**Kick-off: radio-controlled crawler for orchard work**

The regional agriculture department lends machines to smallholders and will buy by public tender. Its growers level and till between low trees, where a seated driver is struck by branches and breathes dust. We will offer a remote-controlled rubber-tracked tiller carrier. This order comes with a dozer blade; the rotary tiller follows as an attachment.

- **Volume and cost:** 300 a year. Factory cost under €7,500. Village workshops must be able to repair it with ordinary tools and standard wearing parts.
- **Size:** at most 2.6 m long, 1.25 m wide and 1.2 m high, blade included. At most 800 kg, for the department's trailers.
- **Ground:** mean pressure under 35 kPa without load; at least 125 mm of clearance with the blade up.
- **Power:** 36 hp diesel, 12 V electrics.
- **Speed:** 4 to 6 km/h at most, because the operator walks; under 1 km/h in the slowest gear.
- **Blade:** wider than the tracks. It pushes 5.5 kN, carries 150 kg on the middle of its face, cuts 35 mm below the ground and lifts 250 mm clear of it.
- **Tiller drive:** shaft end to ISO 500 type 2, 1,000 rpm in every gear.
- **Safety:** with the engine off it must stay put on a 1 in 3 slope, carrying its load. If the radio signal is lost, travel and tiller drive must be cut within one second.
- **Surroundings:** mud, dust, rain and hosing down. It is parked outdoors.

Choice of layout, processes and suppliers is open. Report what is calculated, what still needs a test and what falls short.

The designer's answer:

## What the ground and the blade ask

The hardest steady case is the 5.5 kN push. An eight-tooth sprocket on 72 mm track pitch has a radius of 8 × 72 / 2π = 92 mm, so both sprockets together need 5,500 × 0.0917 = 504 N m. The lift's hardest case is 150 kg at its lowest position.

At 800 kg, two tracks 150 mm wide on 690 mm of ground would press 7,848 / (2 × 690 × 150) = 38 kPa, which is too much. Tracks 180 mm wide give 32 kPa, and standard 180 × 72 × 41 loops can be bought. They span 1,060 mm, and the ends of the road wheels' axles 1,108 mm, so the blade is 1,120 mm wide.

## Getting 36 hp to two tracks and a tiller

| Choice | Taken | Rejected |
|---|---|---|
| Engine | Horizontal single-cylinder diesel: cheap, known in villages | Multi-cylinder: smoother, dearer |
| Track drive | Belts, clutch, spur gearbox | Hydrostatic: 106 cm³ motors at 15 MPa and 37 l/min for 6 km/h; the tiller would still need gears |
| Steering | Dog clutch and brake on each side | Differential: one slipping track robs the other |
| Lift | One 50 mm cylinder in the middle | Two of 35 mm: the same area, twice the pins and hoses |

The cost limit decides the first two rows.

Three B-section belts run from a 112 mm to a 214 mm pulley, so the gearbox input turns at 2,200 × 112 / 214 = 1,151 rpm. Three gears in two ranges give 0.8 to 5.0 km/h. The take-off leaves the input shaft ahead of the change gears: 1,151 × 33 / 38 = 1,000 rpm in every gear. Because it lies behind the clutch, it loses its drive when the clutch opens.

## Forces at each axis

The oil pressure swings between 13 and 15 MPa, so the lower figure counts.

| Axis | Needs | Has |
|---|---|---|
| Both sprockets | 504 N m | 125 N m at the clutch (estimate for the belts, to be tested) × 7.97 = 996 N m in top gear |
| Clutch | 115 × 214 / 112 = 220 N m | 4 faces × 0.3 × 3.85 kN × 59 mm = 272 N m |
| Clutch release | Six springs, 4.3 kN | 838 mm² × 13 MPa = 10.9 kN |
| Steering dog, one track taking all | 0.5 kN spring + 0.15 × 182 N m / 24 mm = 1.6 kN | 2 × 290 mm² × 13 MPa = 7.5 kN |
| Parking brake | 840 kg × 9.81 × 0.316 × 0.0917 = 239 N m | 100 × 49/17 × 47/17 = 797 N m |
| Lift, lowest | 1,472 N × 0.494 m + 50 kg × 9.81 × 0.46 m = 952 N m | 1,963 mm² × 38.5 mm × 13 MPa = 983 N m |

The half axle is thinnest at a 36.5 mm neck. If one track takes the whole push, shear there is 16 × 504,000 / (π × 36.5³) = 53 MPa. The track's pull, 25 mm further out, adds 32 × 5,500 × 25 / (π × 36.5³) = 29 MPa of bending.

## A low hitch that still clears the ground

The blade swings 20° each way on 24.75 mm pins at 176 mm height. Its edge reaches about 45 mm below the ground. Fully raised, its lowest corner stands 324 mm up. The lowest fixed point between the tracks is the ram lug, at 144 mm; close beside the tracks, the nuts on the road wheels' axles come down to 95 mm.

The single cylinder loads the middle of a 50 × 50 mm solid bar. At 16 MPa relief it pushes 31.4 kN. Bending is 15,700 × 226 / 20,833 = 170 MPa square to a side. Near mid-lift the push runs at about 45°, across the corners, and that becomes 170 × 1.41 = 240 MPa. S235 would leave nothing in hand, so bar, lugs and brackets are S355.

## Pieces for 300 machines a year

Press tools and casting dies would not pay back at this volume.

| Family | Material | Process | What it asks of the shape |
|---|---|---|---|
| Rails, beams, cross tubes | S235 | Sawn, drilled, welded | Straight tube; sleeves round through-bolts |
| Plates, lugs, tank | S235, S355 | Laser, brake | Flat outlines, constant thickness |
| Gear cases, housings, wheels, idlers | Cast iron | Sand-cast, machined | Draft, bosses, machining stock |
| Pulleys | Cast iron | Turned from cast bar | Round, no pattern |
| Gears | 16MnCr5 | Turned, hobbed or shaped, case-hardened | Room for the cutter |
| Shafts | 42CrMo4 | Turned, splines hobbed | Run-out necks behind short splines |
| Hoods | ABS | Vacuum-formed, routed | Five open shells, 4 mm |
| Grille, vents | PA12 | Powder-printed | Bonded on |

Engine, tracks, belts, bearings, seals, clutch discs, pump, valves, cylinders, spring brake and radio are bought. A 12 mm glass-fibre jacket on the silencer shields the plastic hood.

## Oil supply, and wires away from the belts

A 2 cm³ pump turns at engine speed and delivers 4.4 l/min. A full lift takes 54 mm × 1,963 mm² = 106 cm³, about 1.5 s. The pump charges a small accumulator and then runs unloaded. The folded tank holds 284 × 78 × 210 mm = 4.7 l.

The belts run on the left, so the wiring loom follows the right rail through three grommets and up through the deck. The battery stands in the nose, with 9 mm cables to the starter and engine block. The starter's solenoid is fed from its own stud through a relay; the switches, lamps and controller pass a 20 A fuse.

The machine drives only while one valve coil is live. The stop button or a lost signal drops every coil: the clutch opens, the spring brake closes and the fuel shuts off. Neutral switches on two gear rails guard the starter. The take-off has none: without oil pressure the clutch is closed, so the take-off must be out of mesh before starting. A third neutral switch, on its rail, must block the starter otherwise.

## Building it and reaching the belts

1. Weld and paint the frame.
2. Build the gears up in the left case, close it with the right one, then add take-off and clutch.
3. Bolt in the gearbox, then road wheels and idlers.
4. Fit tank, pump, engine, belts and battery.
5. Fit deck, valves and controller, then pin on the blade.
6. Lay on the tracks and fit the hoods.

For belt changes the front hood tips forward 69° and the belt keeper comes off with one bolt. The engine slides 20 mm back to slacken the belts and up to 36 mm forward to tension them, pushed by a jack screw. An M20 screw tensions each track.

## Against the brief

The model that follows does not yet have the changes this text asks for. All of them hold up its release, above all the take-off's switch, stall relay, lock-out switch and belt guard.

| Target | Verdict |
|---|---|
| Size | Met: about 2.35 × 1.12 × 1.08 m, gear lever upright |
| 800 kg | 690 kg estimated; to be weighed |
| 35 kPa | Met at that mass: 27 kPa mean |
| Clearance 125 mm | Met under the frame: 144 mm; missed within 24 mm of each track, where the axle nuts stand at 95 mm. Axles and wheel hubs must end 24 mm shorter on each side |
| 36 hp, 12 V | Met at the engine: 26.5 kW; see belts below |
| Speeds | Met: 0.8 and 5.0 km/h |
| Push 5.5 kN | To be tested on soil: the drive has the torque, but grip needs a coefficient of 0.81. Missed on loose soil, which gives tracks about 0.6: even at 800 kg, 800 × 9.81 × 0.6 = 4.7 kN. Is firm soil enough for the buyer? |
| 150 kg on the blade | To be tested: 3 % spare at the lowest position, which friction in pins and seals may use up. The ram's foot pin must sit 10 mm lower, with 60 mm of stroke: 1,963 mm² × 50.9 mm × 13 MPa = 1,299 N m, 36 % spare; 134 mm of ground clearance remain |
| Blade width, cut, lift | Met: 1,120 mm against 1,060 mm over the tracks and 1,108 mm over the axle ends; about 45 mm; 324 mm |
| Take-off | Met: ISO 500 type 2, 1,000 rpm; the shaft points to the right, so the tiller needs a side drive |
| 1 in 3 slope | Partly met: the brake holds, 797 against 239 N m, once the drive coil is off; after a stall it must be switched off first. A relay on the alternator must drop the coil when the engine stops |
| Cut within 1 s | Receiver drops out after 0.5 s; valve and clutch delay to be tested |
| Mud and water | Lip seals on wheels and axles, IP65 control box; to be tested |
| Village repair | Partly met: standard belts, bearings and seals, and bolted units; but the sprockets are our own parts, and the cutting edge is one piece with the blade. The blade must get a bolted edge of standard bar; a bought eight-tooth sprocket has to be found, and the half axles splined to suit it |
| €7,500 | Not costed; served by the single-cylinder engine, mechanical drive, single lift cylinder and die-free processes |

Weak spots I accept or pass on:

- The belts carry an estimated 15 kW steadily, not the full 26.5 kW. A heavy tiller will find that limit.
- The belts have no guard. A fixed one must cover belts, pulleys and the flywheel behind them on every machine; belt changes will take longer.
- Gears, reverse included, are shifted by hand, so the operator walks up to the machine to change direction. A lock-out switch by the lever must hold the drive coil off meanwhile.
- Steering frees and then brakes one track, so turns are abrupt.
- The road wheels have no springing.
- The two main case halves are machined together and must be replaced as a pair.

design.py (build123d, millimetres) builds the pieces and their assembly, and ends with product, the parts list, where each made piece names the folder of its shop programs. Its other words: bodies: what moves as one, the first standing still; joins: how the copies of a body hold; joints: a tree, each at 0 in the pose drawn; flexible: thin and springy; stops: copies that meet at the end of a range; loops: pins that close a linkage; couples: gears, screws, belts and cables; followers: pushed along until they touch; rolls: how it runs on the floor; springs: their two ends; cables: drawn only; order: each copy with the way it comes from, and how far; show: about six seconds of the product at work; along: threaded on before the wire is fixed; digs: goes into the ground; yearly: how many are made in a year; spec: the ratings, loads, sizes and flows of such a product; drives: what moves each axis; tools: tool points with their payload; tolerances: datums, sizes and fits that matter, by piece. Part 1 of 6:

FILE: design.py
"""Remote-controlled 36 hp crawler tiller with its dozer blade. x runs from the nose to the blade; the belts are on the left, -y."""
import math
from collections import defaultdict
from contextlib import contextmanager
from functools import cache

from build123d import *


def polar(r, angle, about=(0, 0)):
    return about[0] + r * math.cos(math.radians(angle)), about[1] + r * math.sin(math.radians(angle))


def heading(a, b):
    return math.degrees(math.atan2(b[1] - a[1], b[0] - a[0]))


def meet(a, from_a, b, from_b):
    """The point at these distances from a and b, to the right of the line from a to b."""
    span = math.dist(a, b)
    return polar(from_a, heading(a, b) - math.degrees(math.acos((from_a ** 2 + span ** 2 - from_b ** 2) / (2 * from_a * span))), a)


def circle_of(r, count, start=0, about=(0, 0)):
    return [polar(r, start + 360 * k / count, about) for k in range(count)]


def corners_of(w, h, about=(0, 0)):
    return [(about[0] + i * w / 2, about[1] + j * h / 2) for i, j in ((-1, -1), (1, -1), (1, 1), (-1, 1))]


# ---- Standard seats. Places in the side view are (x, z)
JOURNAL, SEAT, BEARING_W = 25.01, 51.99, 15  # ball bearing 6205: k5 and K7
AXLE_JOURNAL, AXLE_SEAT, AXLE_BEARING_W = 45.01, 74.99, 16  # ball bearing 6009
STUB_JOURNAL, STUB_SEAT, STUB_BEARING_W = 35.01, 71.99, 17  # ball bearing 6207
QUILL_JOURNAL, QUILL_SEAT, QUILL_BEARING_W = 40.01, 79.98, 18  # ball bearing 6208
END_FLOAT = 0.2  # between each outer ring of the gearbox and its cap
QUILL_NEEDLES, IDLER_NEEDLES, REVERSE_NEEDLES = (25, 32, 16), (30, 40, 20), (20, 26, 13)  # needle bearings HK 2516, NK 30/20 and K 20 x 26 x 13
PILOT_SEAT = 39.98  # ball bearing 6203: N7
SPLINE, SPLINE_D, STUB_SPLINE = (1.5, 20), 33, (1.25, 18)  # involute splines, module and teeth, on 33 and on 25
AXLE_SPLINE, AXLE_SPLINE_D, AXLE_PILOT = (1.5, 27), 43.5, 38.5
PTO_SPLINE, PTO_PRESSURE, PTO_D, PTO_L, PTO_GROOVE = (25.4 / 16, 21), 30, 34.85, 64, (29.3, 25.5)  # power take-off ISO 500 type 2, 1000 rpm; its roots are hobbed to full depth
BELT_W, BELT_H, BELT_TOP, GROOVE_DEPTH, GROOVE_ANGLE = 17, 11, 4, 14, 38  # V-belt, section B
PORT, PORT_PITCH = 14, 1.5  # hose ports M14 x 1.5
EDGE_BREAK = 0.5  # on cut edges that a hand meets

# ---- Tracks: rubber track 180 x 72 x 41
TRACK_Y, TRACK_W, TRACK_PITCH, TRACK_LINKS = 440, 180, 72, 41
TRACK_IN, TRACK_OUT, LUG_H, HORN_H = 8, 10, 18, 24  # the first two from the pitch line, the others from the band's faces
WHEEL_X, WHEEL_D = (-345, -120, 120, 345), 152
WHEEL_Z = LUG_H + TRACK_OUT + TRACK_IN + WHEEL_D / 2
WHEEL_SEAT, WHEEL_HUB, WHEEL_RIM, WHEEL_RIBS = 27, 59, (11, 48), 6
HOUSING_D, HOUSING_W, HOUSING_FOOT, HOUSING_GRIP, HOUSING_BOLTS = 70, 70, (134, 18), 16, (-50, 50)
SPROCKET, SPROCKET_TEETH, SPROCKET_T = (492, 312), 8, 20
SPROCKET_R = SPROCKET_TEETH * TRACK_PITCH / math.tau
IDLER, IDLER_D, IDLER_RIM, IDLER_HUB, IDLER_WEB, IDLER_SEAT, IDLER_TRAVEL = (-600, 282), 208, 28, 56, 5, 29, (-35, 0)

# ---- Frame. Tubes are (wide, high, wall)
BEAM, BEAM_X, BEAM_Z = (70, 70, 4), (-415, 425), 195
BEAM_TOP, BEAM_UNDER = BEAM_Z + BEAM[1] / 2, BEAM_Z - BEAM[1] / 2
RAIL, RAIL_X, RAIL_Y, RAIL_Z = (50, 60, 4), (-735, 582), 223, 240
RAIL_TOP, RAIL_UNDER, RAIL_OUT, RAIL_IN = RAIL_Z + RAIL[1] / 2, RAIL_Z - RAIL[1] / 2, RAIL_Y + RAIL[0] / 2, RAIL_Y - RAIL[0] / 2
TIE, TIE_X = (60, 40, 4), (-232, 232)
BEARER, BEARER_X, ENGINE_BOLT_Y = (60, 60, 4), (-590, -290), (-70, 110)
CHANNEL_W, CHANNEL_H, CHANNEL_T, ENGINE_SLIDE = 108, 40, 6, (-36, 20)  # the engine slides on its bearers: back to put the belts on, forward to tension them
JACK_X, JACK_Y, JACK_Z, JACK_L, CRANKCASE_X = (-204, -180), -60, 382, 120, (-185, 215)  # the screw that pushes it
BEARER_Z, FRAME_TOP, ENGINE_SEAT = RAIL_TOP + BEARER[1] / 2, RAIL_TOP + BEARER[1], RAIL_TOP + CHANNEL_H
CRUSH_SLEEVE = (20, 3)  # round tube, welded into the rails and track beams round their bolts
POST_X, POST_TOP = 345, 340
REAR_BAR, REAR_BAR_X, REAR_BAR_Z = (50, 50), 657, FRAME_TOP - 25
LOOM_X, LOOM_Z = (-236, -60, 170), 350
NOSE_BEAM_X = (-880, -664)
BUMPER_PLAN, BUMPER_H, BUMPER_T = [(-735, 284), (-965, 258), (-1008, 200), (-1058, 84)], 70, 4
GUIDE_X, GUIDE_Z, GUIDE_POST_X, BLOCK_T = (-390, -105), 307, -355, 20
SLIDE_X, SLIDE_END_T, IDLER_FORK_T = (-480, -150), 10, 12
MAST, MAST_Y, MAST_HEAD = (40, 40, 3), 45, (56, 150, 10)
DECK_Z, DECK_T, DECK_X = 750, 4, (152, 570)

# ---- Blade and lift
BLADE_W, BLADE_T, BLADE_BACK_T = 1120, 5, 4
BLADE_CENTRE, BLADE_R, BLADE_ARC, BLADE_LIP = (1412, 455), 340, (175, 224), 82
BLADE_BACK = [(1066.7, 481), (998, 464), (1058, 193), (1181.5, 193)]  # its sole stays high, so that the edge cuts first
BLADE_HEEL = (1162, 138)  # of the end plates
BLADE_RIB_Y = (-258, -212, -22, 22, 212, 258)  # behind the arms' walls and the ram's lugs
PIVOT, PIN_D, PIN_PLAY, LIFT_RANGE = (626, 176), 25, 0.25, (-20, 20)
ARM, ARM_Y, ARM_SLOPE, ARM_NOSE = (50, 80, 4), 235, 20, 28
PAD_T, BRACKET_T, LUG_T, BRACKET_BOLTS = 15, 10, 12, corners_of(50, 40, (626, 289))
RAM_FOOT, RAM_EYE, RAM_EYE_W, RAM_PORTS = (735, 172), (975, 405), 30, (Pos(134, 0, 42), Pos(210, -42, 0) * Rot(90, 0, 0))

# ---- Engine, belts and clutch
CRANK, FLYWHEEL_D, FLYWHEEL_Y = (-445, 500), 390, -178
ENGINE_PULLEY_D, CLUTCH_PULLEY_D, PUMP_PULLEY_D, BELT_Y, PUMP_BELT_Y = 112, 214, 140, (226, 245, 264), 196
ENGINE_PULLEY_END, PULLEY_BOLTS = 280, circle_of(25, 3)
PUMP, PUMP_FACE, PUMP_BOLTS, PUMP_SLIDE = (165, 432), 162, circle_of(42, 2, 90), (-18, 8)
CLUTCH_BACK, CLUTCH_FLOOR, CLUTCH_RIM, CLUTCH_BORE, COVER_T = 205, 227, 297, 178, 8  # distances to the left
DISC_T, MIDDLE_T, PRESSURE_T, CLUTCH_LIFT = 7, 6, 14, 2
PRESSURE_Y = CLUTCH_FLOOR + 2 * DISC_T + MIDDLE_T
RELEASE_Y, RELEASE_T = 192, 8
QUILL_BEARING, QUILL_NEEDLE_SEAT, QUILL_END = CLUTCH_FLOOR - QUILL_BEARING_W, CLUTCH_BACK, CLUTCH_FLOOR + 6  # the pulley runs on the input cap's quill, which takes the belts' pull and the release thrust
PUSH_PINS, CLUTCH_SPRINGS, COVER_BOLTS = circle_of(80, 3, 90), circle_of(55, 6), circle_of(97, 6, 30)
BELT_GUIDE, BELT_GUIDE_Y, BELT_POST_T, KEEPER_T = (-140, 441), (226, 281), 10, 5
TANK_X, TANK_Y, TANK_Z, TANK_T, TANK_LID_T = (-190, 100), (-180, -96), (282, 492), 3, 12  # the oil tank under its filler cap
TANK_BOLTS, TANK_FILLER_X, TANK_EYE_X, TANK_PORT_X = [(-208, -138), (118, -138)], 62, -42, (-150, -110)

# ---- Gearbox: three speeds and reverse in two ranges
CHANGE_MODULE, FINAL_MODULE, BACKLASH = 3, 4, 0.25
FIRST, SECOND, THIRD, HIGH, LOW, REVERSE_TEETH = (17, 43), (22, 38), (28, 32), (32, 28), (17, 43), 20
CENTRAL, FINAL, TAKE_OFF_TEETH = (17, 49), (17, 47), (33, 28, 28, 38)  # the take-off: from the input shaft, through two idlers
CHANGE_CENTRES = CHANGE_MODULE * sum(FIRST) / 2
INPUT = (375, 622)
STEER = polar(FINAL_MODULE * sum(FINAL) / 2, 115, SPROCKET)
RANGE = polar(FINAL_MODULE * sum(CENTRAL) / 2, 52, STEER)
COUNTER = meet(RANGE, CHANGE_CENTRES, INPUT, CHANGE_CENTRES)
REVERSE = meet(INPUT, CHANGE_MODULE * (FIRST[0] + REVERSE_TEETH) / 2, COUNTER, CHANGE_MODULE * (SECOND[1] + REVERSE_TEETH) / 2)
TAKE_OFF_CENTRES, TAKE_OFF_SLOPE = [CHANGE_MODULE * sum(pair) / 2 for pair in zip(TAKE_OFF_TEETH, TAKE_OFF_TEETH[1:])], -8
SIDE_IDLERS = [meet(RANGE, TAKE_OFF_CENTRES[1], INPUT, TAKE_OFF_CENTRES[0]), RANGE]  # the first slides out of mesh to stop the take-off
TAKE_OFF, SIDE_RAIL = polar(TAKE_OFF_CENTRES[2], TAKE_OFF_SLOPE, RANGE), polar(54.5, 240, SIDE_IDLERS[0])
STEER_ARM = 75
STEER_SLOPE = -13
STEER_RODS = [polar(way * STEER_ARM, STEER_SLOPE, STEER) for way in (-1, 1)]  # a cylinder pulls at each end of a yoke
WHEEL_W, SLIDER_W, NECK_W, NECK_D, FORK_T, SHIFT = 15, 14, 21, 42, 20, 16.5
FIRST_Y, SECOND_Y, RANGE_Y, MESH = -75.5, 7.5, 75.5, 34  # the sliders in neutral; their wheels stand MESH to each side
SPACER_L, SPACER_PLAY, SPLINE_END, PINION_W = 2 * MESH - WHEEL_W, 0.2, 117, 24
POINT_DEPTH = 4.2  # teeth that slide into mesh are pointed by a 90 degree cutter
BULL_Y, DOG_R, DOG_H, STEER_TRAVEL, BRAKE_D, BRAKE_T, LINING_T = (27, 54), 24, 8, 10, 84, 8, 3
BRAKE_Y = BULL_Y[1] + NECK_W + BRAKE_T
CASE_FLOOR, CASE_WALL, CASE_FACE, CASE_FLANGE, CASE_FLANGE_T, DRAFT = 119, 8, 140, 31, 14, 1.5
BEARING_Y = 120
CASE_ROOM = [(SPROCKET, 106), (RANGE, 76), ((505, 696), 22), ((438, 696), 22), (INPUT, 54), (STEER, 110)]
CAP_D, CAP_T, CAP_BOLTS, AXLE_SPIGOT, AXLE_FLANGE_D, AXLE_BOLTS = 86, 8, circle_of(35, 3, 90), 85, 130, circle_of(54, 4, 45)
AXLE_SPACER_D, SPACER_NEST = 50, 3  # the spacers sit in the bull gears' faces and hold them in line for the half axles
AXLE_SPACER_L = 2 * (BULL_Y[0] + SPACER_NEST) - 1
AXLE_INNER, AXLE_OUTER, AXLE_END, AXLE_FOOT_BOLTS = BULL_Y[1] - SPACER_NEST + AXLE_SPACER_L, 390, 422, (-50, 50)
RAILS_X, RAIL_PITCH = 486, 22
LEVER_X, LEVER_Y, LEVER_Z, FINGER, LEVER_L, KNOB_SEAT = RAILS_X - RAIL_PITCH / 2, -45, 811, 100, 242, 22  # midway between its two rails
LEVER_CROSS = math.degrees(math.asin(RAIL_PITCH / 2 / FINGER))
LEVER_LEAN = math.degrees(math.asin(SHIFT / polar(FINGER, LEVER_CROSS)[0]))
SHIFT_RAIL_D, SHIFT_RAIL_Z, SHIFT_RAIL_HALF, DETENT_Y, TOWER_SEAT = 16, 700, 166, -112, 54
INTERLOCK_Y, RANGE_KNOB_Y = CASE_FACE + 3.6, 208  # the lever works two rails, with a ball between them; the range rail has a knob under the hood's skirt
RAIL_COVER_H, RAIL_COVER_T, RAIL_COVER_BOLTS, RAIL_SEAL = 48, 10, [(-50, 4), (44, -18)], (16, 26, 7)
SPOT_D, SPOT_DEPTH = 18, 2  # spot faces under the rail covers' bolts
SHIFT_RAILS = [(RAILS_X + k * RAIL_PITCH, SHIFT_RAIL_Z) for k in (-1, 0, 1)]
RAIL_AT = dict(zip(("second", "first", "range"), SHIFT_RAILS))
OIL_PLUGS = {1: (492, 224), -1: (530, 640)}  # drain on the right, vented filler on the left
STANDPIPES = [Plane((x, z, left), x_dir=level, z_dir=way).location for x, left, z, level, way in  # to draw oil off, and its highest and lowest level: the range shaft's wheels dip
              ((606, 96, 384, (0, 0, -1), (1, 0, 0)), (605, 62, 528, (0, 0, -1), (1, 0, 0)), (578, 127, 500, (1, 0, 0), (0, 0, 1)))]
DECK_BOLTS = [(RAILS_X - 42, -100), (RAILS_X + 42, -100)]
SIDE_FLOOR, SIDE_SEAT, SIDE_GEAR, SIDE_RIM, SIDE_NOSE, SIDE_GUIDE, SIDE_DETENT = 164, 166, 169, 209, 237, 252, 225  # the take-off case, distances to the right
BRAKE_END, BRAKE_HUB = 182, (150, 174)  # the spring brake on the range shaft, distances to the left

# ---- Hydraulics and electrics
VALVES, VALVE_BOLTS = (192, 164), corners_of(44, 140)
VALVE_PORTS = {"clutch": (-18, -66), "supply": (-18, -22), "return": (-18, 22), "left": (18, -66), "right": (-18, 66), "raise": (18, -22), "lower": (18, 22), "brake": (18, 66)}
RELAY = (-762, -160)
BATTERY_X, BATTERY, STRAP_BOLT_Y = -855, (175, 242, 190), 148  # case L2
STRAP_BOLTS = [(BATTERY_X, -STRAP_BOLT_Y), (BATTERY_X, STRAP_BOLT_Y)]
CONTROLLER, CONTROL_BOX, BOX_BOLTS = (440, 115), (200, 140, 55), [(-110, 0), (110, 0)]
BOARD, BOARD_HOLES = (160, 100, 1.6), [(x, y) for x in (-75, 0, 75) for y in (-45, 45)]
CHANNEL_X, TERMINAL_Y, SUPPLY_AT, PLUG_AT, BUTTON_AT = sorted(side * (13 + 12.5 * k) for side in (-1, 1) for k in range(5)), 43.5, (73.5, 14), (0, -35), (50, -35)  # on the board
GLAND_X, GROMMET, GROMMET_D = (-75, -45, -15, 15, 45, 75), (288, 205), 56

# ---- Hoods
HOOD_WALL, BOND_LINE, VENT_BOND = 4, 0.2, 0.22
HOOD_SEAM_X, HOOD_GAP, HOOD_FOOT_Z = -28, 6, 335
BONNET_Z, BONNET_SLOPE = 852, 6.5  # the bonnet's seam, at the rear edge; it falls toward the nose
BONNET = Pos(HOOD_SEAM_X, 0, BONNET_Z) * Rot(0, -BONNET_SLOPE, 0)
FLANK_ROWS = [(300, 0, 290, 1050), (465, 1.5, 308, 1096), (610, 3, 315, 1098), (735, 4.5, 309, 1080), (BONNET_Z + 32, BONNET_SLOPE, 278, 1027)]  # height at the seam, slope, half width, length
BONNET_ROWS = [(-14, 289, 1045), (10, 281, 1031), (33, 268, 998), (53, 242, 942), (69, 198, 868), (81, 142, 785), (89, 82, 698), (92, 40, 635)]  # height over the seam, half width, length
FLUTE_D, FLUTE_AT, FLUTE_RISE = 80, (227, 97), 0.008  # a flute on each shoulder, which runs out toward the nose
NOSE = Pos(-1018, 0, HOOD_FOOT_Z + 0.1) * Rot(0, -78, 0)  # the nose's seam leans back
CHIN = Plane((-1072, 0, HOOD_FOOT_Z), x_dir=(0, 1, 0), z_dir=(-math.cos(math.radians(32)), 0, -math.sin(math.radians(32))))
FLANK_EDGE = [(-725, NOSE.position.Z), (-680, 405), (-605, 520), (-405, 576), (-165, 624), (HOOD_SEAM_X - HOOD_GAP, 640)]
FLANK_TOE = 197  # the lower front tip is cut off here, so that the shell stands on the router
FLANK_SCOOP = [(-612, 716), (-520, 690), (-120, 748), (-120, 800), (-612, 760)]
SWAGE_R, SWAGE_DEPTH, SWAGE_DROP, SWAGE_X = 40, 1.8, 32, (-20, -60, -240, -420, -580, -720, -790)  # a swage line under the bonnet's seam, which runs out at both ends
REAR_SWAGE_X, REAR_SWAGE_UP = (110, 170, 330, 490, 540), 18  # another along the rear hood's latch flat
SPARE_HOLE_D, FLANK_HOLE, SKIRT_HOLE = 6, (-591, 726), (528, 57)  # on the left only
SEAM_STRIP_W, SEAM_STRIP_Z = 5, (644, 845)
VENT = [(-902, 582), (-765, 602), (-858, 422), (-940, 408)]
AMBER, AMBER_BULB = [(-962, 576), (-922, 582), (-964, 450), (-988, 448)], (-952, 545)
HEADLAMP, HEADLAMP_BULB = [(18, 590), (140, 572), (226, 618), (222, 688), (18, 672)], (105, 630)  # y, z
GRILLE = [(-150, 412), (150, 412), (172, 556), (-172, 556)]
GRILLE_SLOT_Z, GRILLE_SLOT = (442, 470, 498, 526), (120, 12)
NOSE_X, NOSE_SLOT, NOSE_SLOT_Z, NOSE_FOOT = -1100, (320, 18), 722, [(110, 341), (260, 361)]
FILLER_X, FILLER_D, HOPPER_X, HOPPER_OPENING = -547, 140, -222, (170, 150)
REAR_X, REAR_ROUND, TAIL_X, TAIL_Z = 695, 30, 615, 660
REAR_FACETS = {  # a point of the left half, how far the face leans in and how far it turns to the rear
    "skirt": ((HOOD_SEAM_X, -316, 640), 3, 3),
    "side": ((HOOD_SEAM_X, -311, 735), 11, 3.5),
    "latch": ((HOOD_SEAM_X, -285, 852), 27, 4.5),
    "shoulder": ((HOOD_SEAM_X, -242, 907), 64, 6),
    "crown": ((HOOD_SEAM_X, -145, 934), 83, 6),
    "corner": ((REAR_X, -185, 660), 3, 58),
    "cheek": ((REAR_X - 8, -185, 802), 42, 52)}
REAR_TOP = Plane((HOOD_SEAM_X, 0, 944), z_dir=(math.sin(math.radians(1)), 0, math.cos(math.radians(1))))
DASH_SLOPE = 45
DASH = Pos(630, 0, 858) * Rot(0, DASH_SLOPE, 0) * Rot(0, 0, 90)  # x to the right, y up the slope
REAR_EDGE_LEFT = [(HOOD_SEAM_X, 640), (205, 624), (496, 650), (TAIL_X, TAIL_Z), (REAR_X + 20, TAIL_Z)]
REAR_EDGE_RIGHT = [(HOOD_SEAM_X, 636), (460, 624), (480, 648), (TAIL_X, TAIL_Z), (REAR_X + 20, TAIL_Z)]
ARCH_X, ARCH_Z, ARCH_R = 350, 632, 145
EXHAUST_X, EXHAUST_Y, EXHAUST_D, EXHAUST_OPENING = 85, -150, 66, (144, 118)
SILENCER_D, SILENCER_Y, SILENCER_Z, GAS_PIPE_D, LAGGING = 120, -128, (130, 340), 44, 12  # heights over the crankshaft
PANEL_W, PANEL_H, PANEL_T, PANEL_SCREWS = 272, 172, 2, [(-96, -67), (96, -67), (120, 72), (-120, 72)]
REAR_VENTS = [(0, 730, 22, 10), (0, 696, 22, 10), (114, 734, 16, 26), *((side * y, *rest) for side in (-1, 1) for y, *rest in ((78, 730, 14, 14), (46, 705, 22, 10), (110, 700, 22, 10)))]  # y, z, width, height
TAIL_PAD_HALF, TAIL_PAD_Z, TAIL_PAD_SAG, TAIL_PAD_H = 138, 770, 25, 6  # the raised field round them
HINGE = (-1072, 385)  # the front hood tips forward about it
HINGE_W, HINGE_T, HINGE_BOLTS, HOOD_SWING = 130, 6, [(-18, 38), (18, 38)], 69  # open, it leans past its centre on the hinge's lugs
HINGE_PIN_L, SPINE_Y, SPINE_T = 10, 37, 8  # shoulder screw ISO 7379; two spines carry the shell
SPINE_TOP = BONNET * Pos(-990, 0, -HOOD_WALL - BOND_LINE - 0.1 - HINGE_T)
LATCH_AT, LATCH_HOLES, CATCH_HOLES, LATCH_REACH = (20, 20), (-16, -44), [(21, -7), (21, 7)], 36  # along and up its flat; from the lever's pivot
LATCH_T, LATCH_PIVOT, BAIL_PIVOT, BAIL_WIRE = 1.5, 10, (-9, 11.3), 3.5
CATCH_SINK, CATCH_TURN, LATCH_OPEN, BAIL_OPEN = 2.5, 6, 100, 185
CATCH = Pos(LATCH_REACH, 0, -CATCH_SINK) * Rot(0, CATCH_TURN, 0)
HOOD_BRACKETS, HOOD_SCREW_PITCH, HOOD_SCREW_UP = (225, 555), 44, 50  # along and up the side flat
RECEIVER_AT, RECEIVER_TURN, RECEIVER_SCREWS = (266, -22), -20, (-83, 83)
GAUGES, GAUGE_D, SWITCH_D = [(-72, 38), (72, 38)], 52, 22
START_AT, STOP_AT, KEY_AT, LIGHT_AT = (0, 38), (-70, -38), (2, -38), (74, -38)


# ---- Sketches and features that many pieces share
UP = (Align.CENTER, Align.CENTER, Align.MIN)


def outline(points, radius=0, grow=0):
    """A polygon, grown all round, with rounded corners."""
    turn = sum(a[0] * b[1] - a[1] * b[0] for a, b in zip(points, [*points[1:], points[0]]))
    with BuildSketch(mode=Mode.PRIVATE) as shape:
        Polygon(*(points if turn > 0 else points[::-1]), align=None)
        if grow:
            offset(amount=grow, kind=Kind.INTERSECTION)
        if radius:
            fillet(shape.vertices(), radius)
    return shape.sketch


def side_plane(y):
    """The plane at y on which a sketch is drawn in x and z; its normal points to the left."""
    return Plane.XZ.offset(-y)


def across(sketch, y0, y1):
    """A side view, extruded from y0 to y1."""
    return extrude(side_plane(y0) * sketch, y1 - y0, dir=(0, 1, 0), mode=Mode.PRIVATE)


def along(sketch, x0, x1):
    """An end view, extruded from x0 to x1."""
    return extrude(Plane.YZ.offset(x0) * sketch, x1 - x0, dir=(1, 0, 0), mode=Mode.PRIVATE)


def block(x0, x1, y0, y1, z0, z1, radius=0):
    box = Solid.make_box(x1 - x0, y1 - y0, z1 - z0, Plane((x0, y0, z0)))
    return box.fillet(radius, box.edges()) if radius else box


def rod(d, start, way, length):
    return Solid.make_cylinder(d / 2, length, Plane(start, z_dir=way))


def pierce(d, points, z0=-1, z1=60):
    """Holes along z."""
    return [rod(d, (*at, z0), (0, 0, 1), z1 - z0) for at in points]


def boss(d, at, z0, z1, draft=3):
    """A cast boss that is d across at z1 and widens toward z0."""
    return Solid.make_cone(d / 2 + abs(z1 - z0) * math.tan(math.radians(draft)), d / 2, abs(z1 - z0), Plane((*at, z0), z_dir=(0, 0, z1 - z0)))


def hexagon(flats, z0, z1):
    return extrude(Plane.XY.offset(z0) * outline(circle_of(flats / math.sqrt(3), 6)), z1 - z0, mode=Mode.PRIVATE)


def steps(start, *stages):
    """The corners (radius, z) of a stepped shaft or bore; each stage is (diameter, z at its end)."""
    return [corner for (d, end), z in zip(stages, (start, *(end for _, end in stages))) for corner in ((d / 2, z), (d / 2, end))]


def half_section(outside, inside=None, edge=0.5):
    """The half section between an outside and a bore, with its square edges chamfered."""
    corners = [*outside, *(inside or [(0, outside[0][1]), (0, outside[-1][1])])[::-1]]
    section = []
    for a, b, c in zip([corners[-1], *corners], corners, [*corners[1:], corners[0]]):
        before, after = Vector(*b) - Vector(*a), Vector(*c) - Vector(*b)
        if b[0] and before.normalized().cross(after.normalized()).Z > 0.999:
            size = min(edge, 0.45 * before.length, 0.45 * after.length)
            section += [tuple(Vector(*b) - before.normalized() * size)[:2], tuple(Vector(*b) + after.normalized() * size)[:2]]
        else:
            section.append(b)
    return section


def ring_section(d, bore, length, edge=0.5):
    return half_section(steps(0, (d, length)), steps(0, (bore, length)), edge)


def turned(section):
    """A half section, revolved about z."""
    with BuildPart(mode=Mode.PRIVATE) as piece:
        with BuildSketch(Plane.XZ):
            add(outline(section))
        revolve(axis=Axis.Z)
    return piece.part


def thread_end(d, pitch, start, end):
    """The stages of a male thread behind its relief."""
    return (d - math.ceil(1.4 * pitch), start + 1.6 * pitch), (d, end)


def neck(d, z0, z1, before, after):
    """The corners of a hob's run-out between two diameters, with sloping sides."""
    return [(before / 2, z0), (d / 2, z0 + (before - d) / 2), (d / 2, z1 - (after - d) / 2), (after / 2, z1)]


def both_ways(half):
    """A shaft's outside, from its half that starts at z = 0."""
    return [(r, -z) for r, z in half[:0:-1]] + half[1:]


def box_tube(size, length, holes=()):
    """A length of rectangular tube along x, with upright holes."""
    wide, high, wall = size
    with BuildPart(mode=Mode.PRIVATE) as tube:
        with BuildSketch(Plane.YZ):
            RectangleRounded(wide, high, 1.5 * wall)
            RectangleRounded(wide - 2 * wall, high - 2 * wall, 0.5 * wall, mode=Mode.SUBTRACT)
        extrude(amount=length)
        if holes:
            add(pierce(CRUSH_SLEEVE[0], [(x, 0) for x in holes], -high, high), mode=Mode.SUBTRACT)
    return tube.part


def folded(points, t, radius=None):
    """The edge view of a bent strip: its metal lies to the left of the points."""
    radius = radius or 1.25 * t
    line = [Vector(*p) for p in points]
    ways = [(b - a).normalized() for a, b in zip(line, line[1:])]
    pairs = list(zip([ways[0], *ways], [*ways, ways[-1]]))
    other = [p + Vector(0, 0, 1).cross(a + b) * (t / (1 + a.dot(b))) for p, (a, b) in zip(line, pairs)]
    with BuildSketch(mode=Mode.PRIVATE) as strip:
        add(outline([(p.X, p.Y) for p in (*line, *other[::-1])]))
        for near, far, (a, b) in list(zip(line, other, pairs))[1:-1]:
            for corner, r in zip((near, far), (radius + t, radius) if a.cross(b).Z > 0 else (radius, radius + t)):
                fillet(strip.vertices().sort_by_distance(corner)[0], r)
    return strip.sketch


def wrap_edges(wheels, grow=0):
    """The arcs and straights of a band round wheels (centre, radius), listed anticlockwise."""
    pairs = list(zip(wheels, [*wheels[1:], wheels[0]]))
    normals = [heading(a, b) - math.degrees(math.acos((ra - rb) / math.dist(a, b))) for (a, ra), (b, rb) in pairs]
    edges = []
    for ((a, ra), (b, rb)), on, off in zip(pairs, [normals[-1], *normals], normals):
        edges.append(Edge.make_three_point_arc(*(polar(ra + grow, on + k * ((off - on) % 360) / 2, a) for k in range(3))))
        edges.append(Edge.make_line(polar(ra + grow, off, a), polar(rb + grow, off, b)))
    return edges


def wrapped(wheels, grow=0):
    return Face(Wire(wrap_edges(wheels, grow)))


def stations(wheels, count, grow=0, start=0.0):
    """Evenly spaced places along the band: (point, heading)."""
    edges, places = wrap_edges(wheels, grow), []
    for k in range(count):
        left = (k + start) / count * sum(edge.length for edge in edges)
        for edge in edges:
            if left <= edge.length:
                at, way = edge.position_at(left / edge.length), edge.tangent_at(left / edge.length)
                places.append(((at.X, at.Y), heading((0, 0), (way.X, way.Y))))
                break
            left -= edge.length
    return places


def drafted(wheels, grow, z0, z1, draft=DRAFT):
    """A cast body round the wheels: grown by grow at z1, and wider toward z0."""
    foot = Pos(0, 0, z0) * wrapped(wheels, grow + abs(z1 - z0) * math.tan(math.radians(draft)))
    return extrude(foot if foot.normal_at().Z * (z1 - z0) > 0 else -foot, abs(z1 - z0), taper=draft, mode=Mode.PRIVATE)


def tip_d(teeth, module=CHANGE_MODULE):
    return module * (teeth + 2)


def involute(module, teeth, phase=0.0, backlash=BACKLASH, tip=1.1, root=1.25, angle=20):
    """The outline of involute teeth; the first stands at the angle phase."""
    pitch_r, pressure = module * teeth / 2, math.radians(angle)
    base_r, root_r, tip_r = pitch_r * math.cos(pressure), pitch_r - root * module, pitch_r + tip * module
    low = max(base_r, root_r)
    corner_r = root_r + 0.18 * (low - root_r)
    flank = []
    for r in (low, low + 0.4 * (tip_r - low), tip_r):
        roll = math.acos(base_r / r)
        flank.append((r, math.degrees((math.pi / 2 - backlash / module) / teeth + math.tan(pressure) - pressure - math.tan(roll) + roll)))
    edges = []
    for k in range(teeth):
        middle, foot = phase + 360 * k / teeth, flank[0][1] + math.degrees(0.08 * (low - root_r) / root_r)
        for way in (-1, 1):
            edges.append(Edge.make_three_point_arc(*(polar(r, middle + way * half) for r, half in flank)))
            if low > root_r:
                edges.append(Edge.make_line(polar(corner_r, middle + way * foot), polar(low, middle + way * flank[0][1])))
        edges.append(Edge.make_line(polar(tip_r, middle - flank[2][1]), polar(tip_r, middle + flank[2][1])))
        edges.append(Edge.make_three_point_arc(*(polar(r, middle + a) for r, a in ((corner_r, foot), (root_r, 180 / teeth), (corner_r, 360 / teeth - foot)))))
    return Face(Wire(edges))


def tooth_gaps(module, teeth, z0, z1, phase=0.0, backlash=BACKLASH, **form):
    """What the hob takes from a blank."""
    gaps = Face(Wire.make_circle(tip_d(teeth, module) / 2 + 2), [involute(module, teeth, phase, backlash, **form).outer_wire()])
    return Solid.extrude(Pos(0, 0, z0) * gaps, (0, 0, z1 - z0))


def point_cuts(teeth, phase):
    """The radius to which the pointing cutter runs in, and the angles of the gaps."""
    return CHANGE_MODULE * (teeth / 2 - 0.75), [phase + 360 * (k + 0.5) / teeth for k in range(teeth)]


def tooth_points(teeth, phase, z, way):
    """What the pointing cutter takes from the face at z, which looks along way."""
    inner, angles = point_cuts(teeth, phase)
    with BuildSketch(mode=Mode.PRIVATE) as mouth:
        with Locations((inner + 5, 0)):
            SlotCenterToCenter(10, 2 * POINT_DEPTH + 2)
    vee = extrude(Plane((0, 0, z + way), x_dir=(1, 0, 0), z_dir=(0, 0, -way)) * mouth.sketch, POINT_DEPTH + 0.95, taper=45, mode=Mode.PRIVATE)
    return [Rot(0, 0, angle) * vee for angle in angles]


def spline_gaps(z0, z1, size=SPLINE):
    return tooth_gaps(*size, z0, z1, backlash=0.1)


def spline_hole(size=SPLINE):
    return involute(*size, backlash=-0.1, tip=1.1, root=0.5)


def spline_bore(size=SPLINE):
    return Solid.extrude(Pos(0, 0, -60) * spline_hole(size), (0, 0, 120))


# ---- Frame: sawn tube and laser-cut plate, welded in a jig
@cache
def make_rail():
    return box_tube(RAIL, RAIL_X[1] - RAIL_X[0], [SPROCKET[0] + x - RAIL_X[0] for x in AXLE_FOOT_BOLTS])


@cache
def make_track_beam():
    return box_tube(BEAM, BEAM_X[1] - BEAM_X[0], [x + bolt - BEAM_X[0] for x in WHEEL_X for bolt in HOUSING_BOLTS])


def round_tube(length):
    d, wall = CRUSH_SLEEVE
    with BuildPart(mode=Mode.PRIVATE) as tube:
        with BuildSketch():
            Circle(d / 2)
            Circle(d / 2 - wall, mode=Mode.SUBTRACT)
        extrude(amount=length)
    return tube.part


@cache
def make_beam_sleeve():
    return round_tube(BEAM[1])


@cache
def make_rail_sleeve():
    return round_tube(RAIL[1])


@cache
def make_tie_tube():
    return box_tube(TIE, 2 * TRACK_Y - BEAM[0])


def bearer_channel():
    half, high = CHANNEL_W / 2, CHANNEL_H
    with BuildPart(mode=Mode.PRIVATE) as bearer:
        add(across(folded([(half, 0), (half, high), (-half, high), (-half, 0)], CHANNEL_T, CHANNEL_T), -RAIL_OUT, RAIL_OUT))
        with BuildSketch():
            with Locations([(0, y) for y in ENGINE_BOLT_Y]):
                SlotCenterToCenter(ENGINE_SLIDE[1] - ENGINE_SLIDE[0], 13.5)
        extrude(amount=high, mode=Mode.SUBTRACT)
    return bearer.part


@cache
def make_engine_bearer():
    with BuildPart() as bearer:
        add(bearer_channel())
        chamfer(bearer.edges().group_by(Axis.Z)[0], EDGE_BREAK)
    return bearer.part


@cache
def make_loom_bracket():
    with BuildPart() as bracket:
        with BuildSketch():
            Circle(GROMMET_D / 2 + 8)
            Rectangle(38, LOOM_Z - RAIL_TOP, align=(Align.CENTER, Align.MAX))
            Circle(GROMMET_D / 2, mode=Mode.SUBTRACT)
        extrude(amount=DECK_T)
    return bracket.part


@cache
def make_rear_bar():
    with BuildPart() as bar:
        Box(2 * RAIL_OUT, *REAR_BAR, align=(Align.MIN, Align.CENTER, Align.CENTER))
    return bar.part


@cache
def make_outrigger():
    return box_tube(BEARER, TRACK_Y - BEARER[0] / 2 - RAIL_IN)


@cache
def make_post():
    return box_tube(BEARER, POST_TOP - BEAM_TOP)


@cache
def make_nose_beam():
    return box_tube(RAIL, NOSE_BEAM_X[1] - NOSE_BEAM_X[0])


@cache
def make_guide_tube():
    return box_tube(BEAM, GUIDE_X[1] - GUIDE_X[0])


@cache
def make_slide_tube():
    return box_tube(BEARER, SLIDE_X[1] - SLIDE_X[0])


@cache
def make_mast():
    return box_tube(MAST, DECK_Z - MAST_HEAD[2] - RAIL_UNDER)


@cache
def make_tube_end():
    with BuildPart() as end:
        with BuildSketch():
            RectangleRounded(BEARER[0] - 4, BEARER[1] - 4, 5)
        extrude(amount=SLIDE_END_T)
        add(pierce(10, [(13, 13)]), mode=Mode.SUBTRACT)  # vent
    return end.part


@cache
def make_mast_head():
    with BuildPart() as head:
        extrude(outline(corners_of(*MAST_HEAD[:2]), 5), MAST_HEAD[2])
        add(pierce(8, [(0, -MAST_Y), (0, MAST_Y)]), mode=Mode.SUBTRACT)
    return head.part


@cache
def make_guide_end():
    with BuildPart() as end:
        extrude(outline([(-35, BEAM_TOP - GUIDE_Z), (35, BEAM_TOP - GUIDE_Z), (35, 38), (-35, 38)], 2), BLOCK_T)
        add(pierce(20, [(0, 0)]), mode=Mode.SUBTRACT)
    return end.part


@cache
def make_guide_post():
    with BuildPart() as post:
        Box(56, GUIDE_Z - BEAM[1] / 2 - BEAM_TOP, BLOCK_T, align=(Align.CENTER, Align.MIN, Align.MIN))
    return post.part


def bumper_line():
    return BUMPER_PLAN + [(x, -y) for x, y in BUMPER_PLAN[::-1]]


def platform_plate():
    return extrude(outline(bumper_line(), 9), HOOD_FOOT_Z - FRAME_TOP, mode=Mode.PRIVATE)


@cache
def make_platform():
    with BuildPart() as platform:
        add(platform_plate())
        chamfer(platform.edges().group_by(Axis.Z)[-1], EDGE_BREAK)
        add(pierce(9, STRAP_BOLTS) + pierce(6.6, [RELAY]), mode=Mode.SUBTRACT)
    return platform.part


def bumper_strip():
    return extrude(folded(bumper_line(), BUMPER_T), BUMPER_H, mode=Mode.PRIVATE)


@cache
def make_bumper():
    with BuildPart() as bumper:
        add(bumper_strip())
        chamfer(bumper.edges().group_by(Axis.Z)[0], EDGE_BREAK)
    return bumper.part


@cache
def make_rear_pad():
    with BuildPart() as pad:
        extrude(outline([(590, 216), (600, 247), (646, 247), (686, 283), (686, FRAME_TOP), (565, FRAME_TOP), (499, 264), (450, 264), (450, 216)], 3), PAD_T)
        add(pierce(12, BRACKET_BOLTS), mode=Mode.SUBTRACT)
    return pad.part


@cache
def make_pivot_bracket():
    with BuildPart() as bracket:
        extrude(wrapped([(PIVOT, 30), ((668, 250), 10), ((666, 320), 8), ((588, 320), 8)]), BRACKET_T)
        add(pierce(13, BRACKET_BOLTS) + pierce(PIN_D, [PIVOT]), mode=Mode.SUBTRACT)
    return bracket.part


def hung_lug(eye, t, reach):
    """A lug that is notched round the rear bar."""
    with BuildPart(mode=Mode.PRIVATE) as lug:
        extrude(wrapped([(eye, 28), ((REAR_BAR_X + reach, 316), 8), ((REAR_BAR_X - 18, REAR_BAR_Z - REAR_BAR[1] / 2), 6)]), t)
        extrude(outline(corners_of(REAR_BAR[0] + 40, REAR_BAR[1], (REAR_BAR_X - 20, REAR_BAR_Z))), t, mode=Mode.SUBTRACT)
        add(pierce(PIN_D, [eye]), mode=Mode.SUBTRACT)
    return lug.part


@cache
def make_pivot_lug():
    return hung_lug(PIVOT, BRACKET_T, 30)


@cache
def make_ram_lug():
    return hung_lug(RAM_FOOT, LUG_T, 32)


@cache
def make_pump_bracket():
    x, z, travel = PUMP[0] + sum(PUMP_SLIDE) / 2, PUMP[1], PUMP_SLIDE[1] - PUMP_SLIDE[0]
    with BuildPart() as bracket:
        extrude(outline([(TIE_X[1] - 24, RAIL_UNDER), (TIE_X[1] + 24, RAIL_UNDER), (TIE_X[1] + 24, 330), (x + 50, z + 58), (x - 42, z + 58), (x - 42, z - 58), (TIE_X[1] - 24, 290)], 3), 8)
        with BuildSketch():  # slots: the pump follows the engine
            with Locations((x, z)):
                SlotCenterToCenter(travel, 32)
                with Locations(PUMP_BOLTS):
                    SlotCenterToCenter(travel, 9)
        extrude(amount=8, mode=Mode.SUBTRACT)
    return bracket.part


def jack_lug_plate():
    front, back = JACK_X
    wall, foot = BEARER_X[1] + (sum(ENGINE_SLIDE) + CHANNEL_W) / 2, TANK_Z[0] - 4
    return extrude(outline([(wall, foot), (back - 16, foot), (back, foot + 30), (back, JACK_Z + 14), (front, JACK_Z + 14), (front, FRAME_TOP + 5), (wall, ENGINE_SEAT - 13)], 2), BLOCK_T, mode=Mode.PRIVATE)


@cache
def make_jack_lug():
    with BuildPart() as lug:
        add(jack_lug_plate())
        add(rod(10, (JACK_X[1], JACK_Z, BLOCK_T / 2), (-1, 0, 0), 40), mode=Mode.SUBTRACT)
    return lug.part


@cache
def make_tank_bearer():
    with BuildPart() as bearer:
        extrude(outline(corners_of(40, 2 * RAIL_Y + 20), 3), 8)
        add(pierce(8, [(0, TANK_BOLTS[0][1])]), mode=Mode.SUBTRACT)
    return bearer.part


@cache
def make_belt_guide_post():
    with BuildPart() as post:
        extrude(outline([(-20, RAIL_TOP - BELT_GUIDE[1]), (20, RAIL_TOP - BELT_GUIDE[1]), (20, 12), (-20, 12)], 6), BELT_POST_T)
        add(pierce(10, [(0, 0)]), mode=Mode.SUBTRACT)
    return post.part


@cache
def make_belt_keeper():
    with BuildPart() as keeper:
        extrude(outline(corners_of(52, 84, (0, 22)), 6), KEEPER_T)
        add(pierce(11, [(0, 0)]), mode=Mode.SUBTRACT)
    return keeper.part


SLEEVE_L = BELT_GUIDE_Y[1] - BELT_GUIDE_Y[0]
BELT_SLEEVE = [(5.5, 0), (13.5, 0), (14, 0.5), (14, SLEEVE_L - 0.5), (13.5, SLEEVE_L), (5.5, SLEEVE_L)]


@cache
def make_belt_sleeve():
    return turned(BELT_SLEEVE)


def moved(points, by):
    return [(x + by[0], y + by[1]) for x, y in points]


@cache
def make_deck():
    front, back = DECK_X
    with BuildPart() as deck:
        extrude(outline([(front, -266), (240, -262), (240, -180), (488, -180), (488, -246), (back, -240), (back, 240), (front, 266)], 8), DECK_T)
        add(pierce(CAP_D + 4, [(LEVER_X, LEVER_Y)]) + pierce(14, [(x, DETENT_Y) for x, _ in SHIFT_RAILS]) + pierce(GROMMET_D, [GROMMET]), mode=Mode.SUBTRACT)
        add(pierce(36, [VALVES]) + pierce(SILENCER_D + 2 * LAGGING + 8, [(EXHAUST_X + ENGINE_SLIDE[1], SILENCER_Y)]), mode=Mode.SUBTRACT)
        add(pierce(9, [*DECK_BOLTS, (TIE_X[1], -MAST_Y), (TIE_X[1], MAST_Y), *moved(VALVE_BOLTS, VALVES)]) + pierce(4, moved(BOX_BOLTS, CONTROLLER)), mode=Mode.SUBTRACT)
    return deck.part


@cache
def make_battery_stop():
    with BuildPart() as stop:
        extrude(outline(corners_of(140, 24, (0, 12)), 2), 4)
    return stop.part


@cache
def make_battery_strap():
    half, high = BATTERY[1] / 2 + 0.3, BATTERY[2]
    with BuildPart() as strap:
        add(along(folded([(-STRAP_BOLT_Y - 14, 0), (-half, 0), (-half, high), (half, high), (half, 0), (STRAP_BOLT_Y + 14, 0)], 2), -15, 15))
        add(pierce(9, [(0, -STRAP_BOLT_Y), (0, STRAP_BOLT_Y)]), mode=Mode.SUBTRACT)
    return strap.part


# ---- Track units
TRACK_WHEELS = [(SPROCKET, SPROCKET_R), (IDLER, IDLER_D / 2 + TRACK_IN), *(((x, WHEEL_Z), WHEEL_D / 2 + TRACK_IN) for x in (WHEEL_X[0], WHEEL_X[-1]))]


@cache
def make_track():
    edge = TRACK_W / 2
    lugs = {}
    for side in (-1, 1):
        tee = [(x, side * y) for x, y in ((-21, 15), (21, 15), (21, 24), (9, 30), (9, edge - 10), (-9, edge - 10), (-9, 30), (-21, 24))]
        lugs[side] = loft([side_plane(-2) * outline(tee, grow=7), side_plane(-TRACK_OUT - LUG_H) * outline(tee)], ruled=True)
    horns = [extrude(Plane.XY.offset(z) * outline([(-14, 4), (14, 4), (8, TRACK_IN + HORN_H), (-8, TRACK_IN + HORN_H)]), 16) for z in (-33, 17)]
    windows, cores = ([Pos(*at) * Rot(0, 0, way) for at, way in stations(TRACK_WHEELS, TRACK_LINKS, start=start)] for start in (0, 0.5))
    with BuildPart() as track:
        extrude(wrapped(TRACK_WHEELS, TRACK_OUT), edge, both=True)
        extrude(wrapped(TRACK_WHEELS, -TRACK_IN), edge, both=True, mode=Mode.SUBTRACT)
        add([at * lugs[-1] for at in windows] + [at * lugs[1] for at in cores])
        add([at * horn for at in cores for horn in horns])
        add([at * block(-20, 20, -30, 20, -12, 12) for at in windows], mode=Mode.SUBTRACT)
    return track.part


@cache
def make_sprocket():
    root = SPROCKET_R - TRACK_IN
    with BuildPart() as sprocket:
        with BuildSketch():
            Circle(root - 0.1)
            with PolarLocations(0, SPROCKET_TEETH):
                add(outline([(root - 8, -19), (root + 16, -8), (root + 16, 8), (root - 8, 19)], 3))
            with PolarLocations(54, 4):
                Circle(13, mode=Mode.SUBTRACT)
        extrude(amount=SPROCKET_T)
        add(spline_bore(AXLE_SPLINE), mode=Mode.SUBTRACT)
    return sprocket.part


SPROCKET_CAP = half_section(steps(0, (56, 24)), steps(0, (AXLE_SPLINE_D + 0.5, 14), (13, 24)), 1)
WHEEL_AXLE = half_section(both_ways(steps(0, (31, WHEEL_SEAT - BEARING_W), (JOURNAL, WHEEL_SEAT), (24.96, WHEEL_SEAT + WHEEL_HUB - 5), *thread_end(20, 2.5, WHEEL_SEAT + WHEEL_HUB - 5, 114))), edge=1)
IDLER_AXLE = half_section(both_ways(steps(0, (31, IDLER_WEB + 0.1), (JOURNAL, IDLER_SEAT), *thread_end(20, 2.5, IDLER_SEAT, 67))), edge=1)  # the nuts clamp the inner rings on its collar
IDLER_COLLAR = ring_section(35, 25.1, BEARER[0] / 2 - IDLER_WEB - 0.1 - BEARING_W)
WHEEL_HALF = [(12.5, 0.5), (13, 0), (16.5, 0), (17.5, 1), (17.5, WHEEL_RIM[0]), (WHEEL_D / 2 - 1, WHEEL_RIM[0]), (WHEEL_D / 2, WHEEL_RIM[0] + 1), (WHEEL_D / 2, WHEEL_RIM[1] - EDGE_BREAK),
              (WHEEL_D / 2 - EDGE_BREAK, WHEEL_RIM[1]), (WHEEL_D / 2 - 6, WHEEL_RIM[1]), (WHEEL_D / 2 - 7, 34), (25, 44), (23, WHEEL_HUB), (13, WHEEL_HUB), (12.5, WHEEL_HUB - 0.5)]
IDLER_OUTSIDE = [(36, IDLER_HUB / 2), (38, 9), (42, 5), (88, 5), (92, 9), (93, IDLER_RIM / 2), (IDLER_D / 2, IDLER_RIM / 2)]
IDLER_SECTION = half_section([(r, -z) for r, z in IDLER_OUTSIDE] + IDLER_OUTSIDE[::-1], both_ways(steps(0, (46, IDLER_WEB), (SEAT, IDLER_HUB / 2))))


@cache
def make_sprocket_cap():
    return turned(SPROCKET_CAP)


@cache
def make_wheel_axle():
    return turned(WHEEL_AXLE)


@cache
def make_idler_axle():
    return turned(IDLER_AXLE)


@cache
def make_idler_collar():
    return turned(IDLER_COLLAR)


@cache
def make_idler():
    return turned(IDLER_SECTION)


def wheel_pockets():
    """The hollows between a road wheel's ribs."""
    levels = []
    for z, grow in ((WHEEL_RIM[0] + 6, 0), (WHEEL_RIM[1] - 1, 1)):
        with BuildSketch(mode=Mode.PRIVATE) as pocket:
            Circle(WHEEL_D / 2 - 8.5 + grow)
            Circle(26.5 - grow, mode=Mode.SUBTRACT)
            add(outline([(0, 0), polar(120, 90 - 180 / WHEEL_RIBS), polar(120, 90 + 180 / WHEEL_RIBS)], grow=grow - 3.2), mode=Mode.INTERSECT)
            fillet(pocket.vertices(), 4 + grow)
        levels.append(Pos(0, 0, z) * pocket.sketch)
    hollow = loft(levels, ruled=True, mode=Mode.PRIVATE)
    return [Rot(0, 0, 360 * k / WHEEL_RIBS) * hollow for k in range(WHEEL_RIBS)]


@cache
def make_wheel_half():
    with BuildPart() as wheel:
        add(turned(WHEEL_HALF))
        add(wheel_pockets(), mode=Mode.SUBTRACT)
    return wheel.part


def wheel_housing_casting(stock=0):
    top = BEAM_UNDER - WHEEL_Z
    with BuildPart(mode=Mode.PRIVATE) as casting:
        with BuildSketch():
            with Locations((0, top - HOUSING_FOOT[1])):
                Rectangle(HOUSING_FOOT[0], HOUSING_FOOT[1] + 2.5, align=(Align.CENTER, Align.MIN))
            with Locations((0, 20)):
                Rectangle(62, 24)
        extrude(amount=20, both=True, taper=DRAFT)
        add([boss(HOUSING_D - 2, (0, 0), 0, way * (HOUSING_W / 2 + stock), DRAFT) for way in (-1, 1)])
    return casting.part


@cache
def make_wheel_housing():
    top, end = BEAM_UNDER - WHEEL_Z, HOUSING_W / 2
    with BuildPart() as housing:
        add(wheel_housing_casting())
        split(bisect_by=side_plane(top))
        add(turned([(0, -end), *both_ways([*steps(0, (46, WHEEL_SEAT - BEARING_W), (SEAT, end - 0.5)), (SEAT / 2 + 0.5, end)]), (0, end)]), mode=Mode.SUBTRACT)
        add([rod(d, (x, y, 0), (0, -1, 0), 20) for x in HOUSING_BOLTS for d, y in ((13.5, top), (26, top - HOUSING_GRIP))], mode=Mode.SUBTRACT)
    return housing.part


@cache
def make_idler_fork():
    rise, tail = GUIDE_Z - IDLER[1], GUIDE_X[0] + IDLER_TRAVEL[0] - 5 - IDLER[0]
    with BuildPart() as fork:
        with BuildSketch():
            add(outline([(-26, -26), (95, -26), (125, rise - 23), (tail, rise - 23), (tail, rise + 23), (115, rise + 23), (85, 26), (-26, 26)], 6))
            with Locations((-20, 0)):
                SlotCenterToCenter(40, 20.4, mode=Mode.SUBTRACT)  # the track's pull holds the axle in the slot
        extrude(amount=IDLER_FORK_T)
    return fork.part


# ---- Blade
def blade_face(depth):
    """Top, middle and end of the mouldboard's arc, and its edge, so far behind its face."""
    arc = [polar(BLADE_R + depth, angle, BLADE_CENTRE) for angle in (BLADE_ARC[0], sum(BLADE_ARC) / 2, BLADE_ARC[1])]
    return [*arc, polar(BLADE_LIP, BLADE_ARC[1] + 90, arc[2])]


def mouldboard_plate():
    front, back = blade_face(0), blade_face(BLADE_T)
    with BuildPart(mode=Mode.PRIVATE) as plate:
        with BuildSketch():
            with BuildLine():
                ThreePointArc(*front[:3])
                Polyline(front[2], front[3], back[3], back[2])
                ThreePointArc(*back[2::-1])
                Line(back[0], front[0])
            make_face()
        extrude(amount=BLADE_W / 2 - BLADE_T, both=True)
    return plate.part

@cache
def make_mouldboard():
    with BuildPart() as board:
        add(mouldboard_plate())
        chamfer(board.edges().filter_by(Axis.Z).sort_by_distance((*blade_face(BLADE_T)[3], 0))[0], BLADE_T - 1)  # the cutting edge
        chamfer(board.edges().filter_by(Axis.Z).sort_by(Axis.Y)[-2:], EDGE_BREAK)
    return board.part


@cache
def make_blade_back():
    with BuildPart() as back:
        extrude(folded(BLADE_BACK, BLADE_BACK_T), BLADE_W / 2 - BLADE_T, both=True)
    return back.part


def blade_end_plate():
    front = blade_face(0)
    with BuildPart(mode=Mode.PRIVATE) as end:
        with BuildSketch():
            with BuildLine():
                ThreePointArc(*front[2::-1])
                Polyline(front[0], *BLADE_BACK[1:3], BLADE_HEEL, blade_face(BLADE_T)[3], front[3], front[2])
            make_face()
        extrude(amount=BLADE_T, dir=(0, 0, 1))
    return end.part


@cache
def make_blade_end():
    with BuildPart() as end:
        add(blade_end_plate())
        chamfer(end.faces().filter_by(Plane.XY).edges(), EDGE_BREAK)
    return end.part


@cache
def make_blade_rib():
    with BuildPart() as rib:
        with BuildSketch():
            add(outline([*BLADE_BACK, (1300, 540)], 14, grow=-BLADE_BACK_T))
            with Locations(BLADE_CENTRE):
                Circle(BLADE_R + BLADE_T, mode=Mode.SUBTRACT)
            add(outline([(1150, 100), (1400, 100), (1400, 600), (990, 600), (990, 450), (1150, 450)]), mode=Mode.SUBTRACT)
        extrude(amount=BLADE_T)
    return rib.part


def blade_back_plane():
    way = polar(1, heading(*BLADE_BACK[1:3]) + 90)
    return Plane((BLADE_BACK[1][0], 0, BLADE_BACK[1][1]), z_dir=(way[0], 0, way[1]))


def arm_place(y):
    return Pos(PIVOT[0], y, PIVOT[1]) * Rot(0, -ARM_SLOPE, 0)


def arm_outline():
    return wrapped([((0, 0), ARM_NOSE), ((600, 0), 110)])


ARM_BUSH = ring_section(40, PIN_D, ARM[0] + 4, 1)


@cache
def make_arm():
    with BuildPart() as arm:
        add(Pos(-ARM_NOSE - 2, 0, 0) * box_tube(ARM, 520))
        split(bisect_by=Plane(arm_place(0).inverse() * blade_back_plane().location), keep=Keep.BOTTOM)
        add(across(arm_outline(), -40, 40), mode=Mode.INTERSECT)
        add(rod(40.2, (0, -40, 0), (0, 1, 0), 80), mode=Mode.SUBTRACT)
    return arm.part


@cache
def make_arm_bush():
    return turned(ARM_BUSH)


@cache
def make_blade_lug():
    down = heading(*BLADE_BACK[1:3])
    top, foot = polar(14, down, BLADE_BACK[1]), polar(140, down, BLADE_BACK[1])
    with BuildPart() as lug:
        extrude(wrapped([(RAM_EYE, 28), (foot, 6), (top, 6)]), LUG_T)
        extrude(outline([*BLADE_BACK[1:3], (1200, 464)]), LUG_T, mode=Mode.SUBTRACT)
        add(pierce(PIN_D, [RAM_EYE]), mode=Mode.SUBTRACT)
    return lug.part


def pin_section(grip):
    return half_section(steps(-8, (42, 0), (PIN_D - PIN_PLAY, grip), *thread_end(20, 2.5, grip, grip + 26)), edge=1)


PIVOT_GRIP, RAM_GRIP = 2 * BRACKET_T + ARM[0] + 6.5, 2 * LUG_T + RAM_EYE_W + 2.5
PIVOT_PIN, RAM_PIN = pin_section(PIVOT_GRIP), pin_section(RAM_GRIP)


@cache
def make_pivot_pin():
    return turned(PIVOT_PIN)


@cache
def make_ram_pin():
    return turned(RAM_PIN)


# ---- Oil tank: two like walls between a floor and a lid
TANK_L, TANK_W, TANK_AT = TANK_X[1] - TANK_X[0], TANK_Y[1] - TANK_Y[0], (sum(TANK_X) / 2, sum(TANK_Y) / 2)


@cache
def make_tank_wall():
    with BuildPart() as wall:
        extrude(folded([(TANK_T - TANK_L / 2, -TANK_W / 2), (TANK_L / 2, -TANK_W / 2), (TANK_L / 2, TANK_W / 2)], TANK_T), TANK_Z[1] - TANK_Z[0])
    return wall.part


@cache
def make_tank_floor():
    with BuildPart() as floor:
        extrude(outline(corners_of(TANK_L + 64, TANK_W + 8), 4), 4)
        add(pierce(9, [(x - TANK_AT[0], 0) for x, _ in TANK_BOLTS]), mode=Mode.SUBTRACT)
    return floor.part


@cache
def make_dip_tube():
    return round_tube(TANK_Z[1] - TANK_Z[0] - 25)  # suction and return end under the oil


@cache
def make_tank_lid():
    with BuildPart() as lid:
        extrude(outline(corners_of(TANK_L + 8, TANK_W + 8), 4), TANK_LID_T)
        for d, x in ((24, TANK_FILLER_X), (10, TANK_EYE_X), *((PORT, x) for x in TANK_PORT_X)):
            add(pierce(d, [(x - TANK_AT[0], 0)]), mode=Mode.SUBTRACT)
    return lid.part


# ---- Pulleys and clutch
def vee_grooves(pitch_d, centres):
    top, narrow = pitch_d / 2 + BELT_TOP, BELT_W / 2 - GROOVE_DEPTH * math.tan(math.radians(GROOVE_ANGLE / 2))
    return [corner for z in centres for corner in ((top, z - BELT_W / 2), (top - GROOVE_DEPTH, z - narrow), (top - GROOVE_DEPTH, z + narrow), (top, z + BELT_W / 2))]


def rim(pitch_d, z0, z1, centres):
    return [(pitch_d / 2 + BELT_TOP, z0), *vee_grooves(pitch_d, centres), (pitch_d / 2 + BELT_TOP, z1)]


ENGINE_PULLEY = half_section(rim(PUMP_PULLEY_D, -FLYWHEEL_Y, PUMP_BELT_Y + 12, [PUMP_BELT_Y]) + rim(ENGINE_PULLEY_D, PUMP_BELT_Y + 12, ENGINE_PULLEY_END, BELT_Y), steps(-FLYWHEEL_Y, (30, 14 - FLYWHEEL_Y), (74, ENGINE_PULLEY_END)))
PUMP_PULLEY = half_section(steps(PUMP_BELT_Y - 22, (50, PUMP_BELT_Y - 12)) + rim(PUMP_PULLEY_D, PUMP_BELT_Y - 12, PUMP_BELT_Y + 12, [PUMP_BELT_Y]), steps(PUMP_BELT_Y - 22, (16, PUMP_BELT_Y + 12)))
CLUTCH_PULLEY = half_section(rim(CLUTCH_PULLEY_D, CLUTCH_BACK, CLUTCH_RIM, BELT_Y), steps(CLUTCH_BACK, (71, QUILL_BEARING), (QUILL_SEAT, CLUTCH_FLOOR), (CLUTCH_BORE, CLUTCH_RIM)))
CLUTCH_COVER = [(0, 12), (15, 12), (15, 9), (PILOT_SEAT / 2, 9), (PILOT_SEAT / 2, -2.5), (20.5, -3), (CLUTCH_BORE / 2 - 0.55, -3), (CLUTCH_BORE / 2 - 0.05, -2.5), (CLUTCH_BORE / 2 - 0.05, 0), (111, 0), (111, COVER_T), (84, COVER_T),
                (82, COVER_T + 3), (78, COVER_T + 3), (75, 6), (42, 6), (38, 14), (27, 16), (24, 28), (18, 36), (9, 40), (0, 40)]
PRESSURE_PLATE = ring_section(CLUTCH_BORE - 2, 60, PRESSURE_T)
PUSH_PIN_D = 9.9
PUSH_PIN = half_section(steps(RELEASE_Y + 1, (8.02, RELEASE_Y + RELEASE_T), (PUSH_PIN_D, PRESSURE_Y), (8.02, PRESSURE_Y + PRESSURE_T - 1)))


@cache
def make_engine_pulley():
    with BuildPart() as pulley:
        add(turned(ENGINE_PULLEY))
        add(pierce(11, PULLEY_BOLTS, 170, 200), mode=Mode.SUBTRACT)
    return pulley.part


@cache
def make_pump_pulley():
    with BuildPart() as pulley:
        add(turned(PUMP_PULLEY))
        add(block(0, 10.3, -2.5, 2.5, 160, 220), mode=Mode.SUBTRACT)  # keyway DIN 6885, 5 wide
    return pulley.part


@cache
def make_clutch_pulley():
    with BuildPart() as pulley:
        add(turned(CLUTCH_PULLEY))
        add(pierce(10, PUSH_PINS, CLUTCH_BACK, CLUTCH_FLOOR) + pierce(8, COVER_BOLTS, CLUTCH_RIM - 16, CLUTCH_RIM), mode=Mode.SUBTRACT)
    return pulley.part
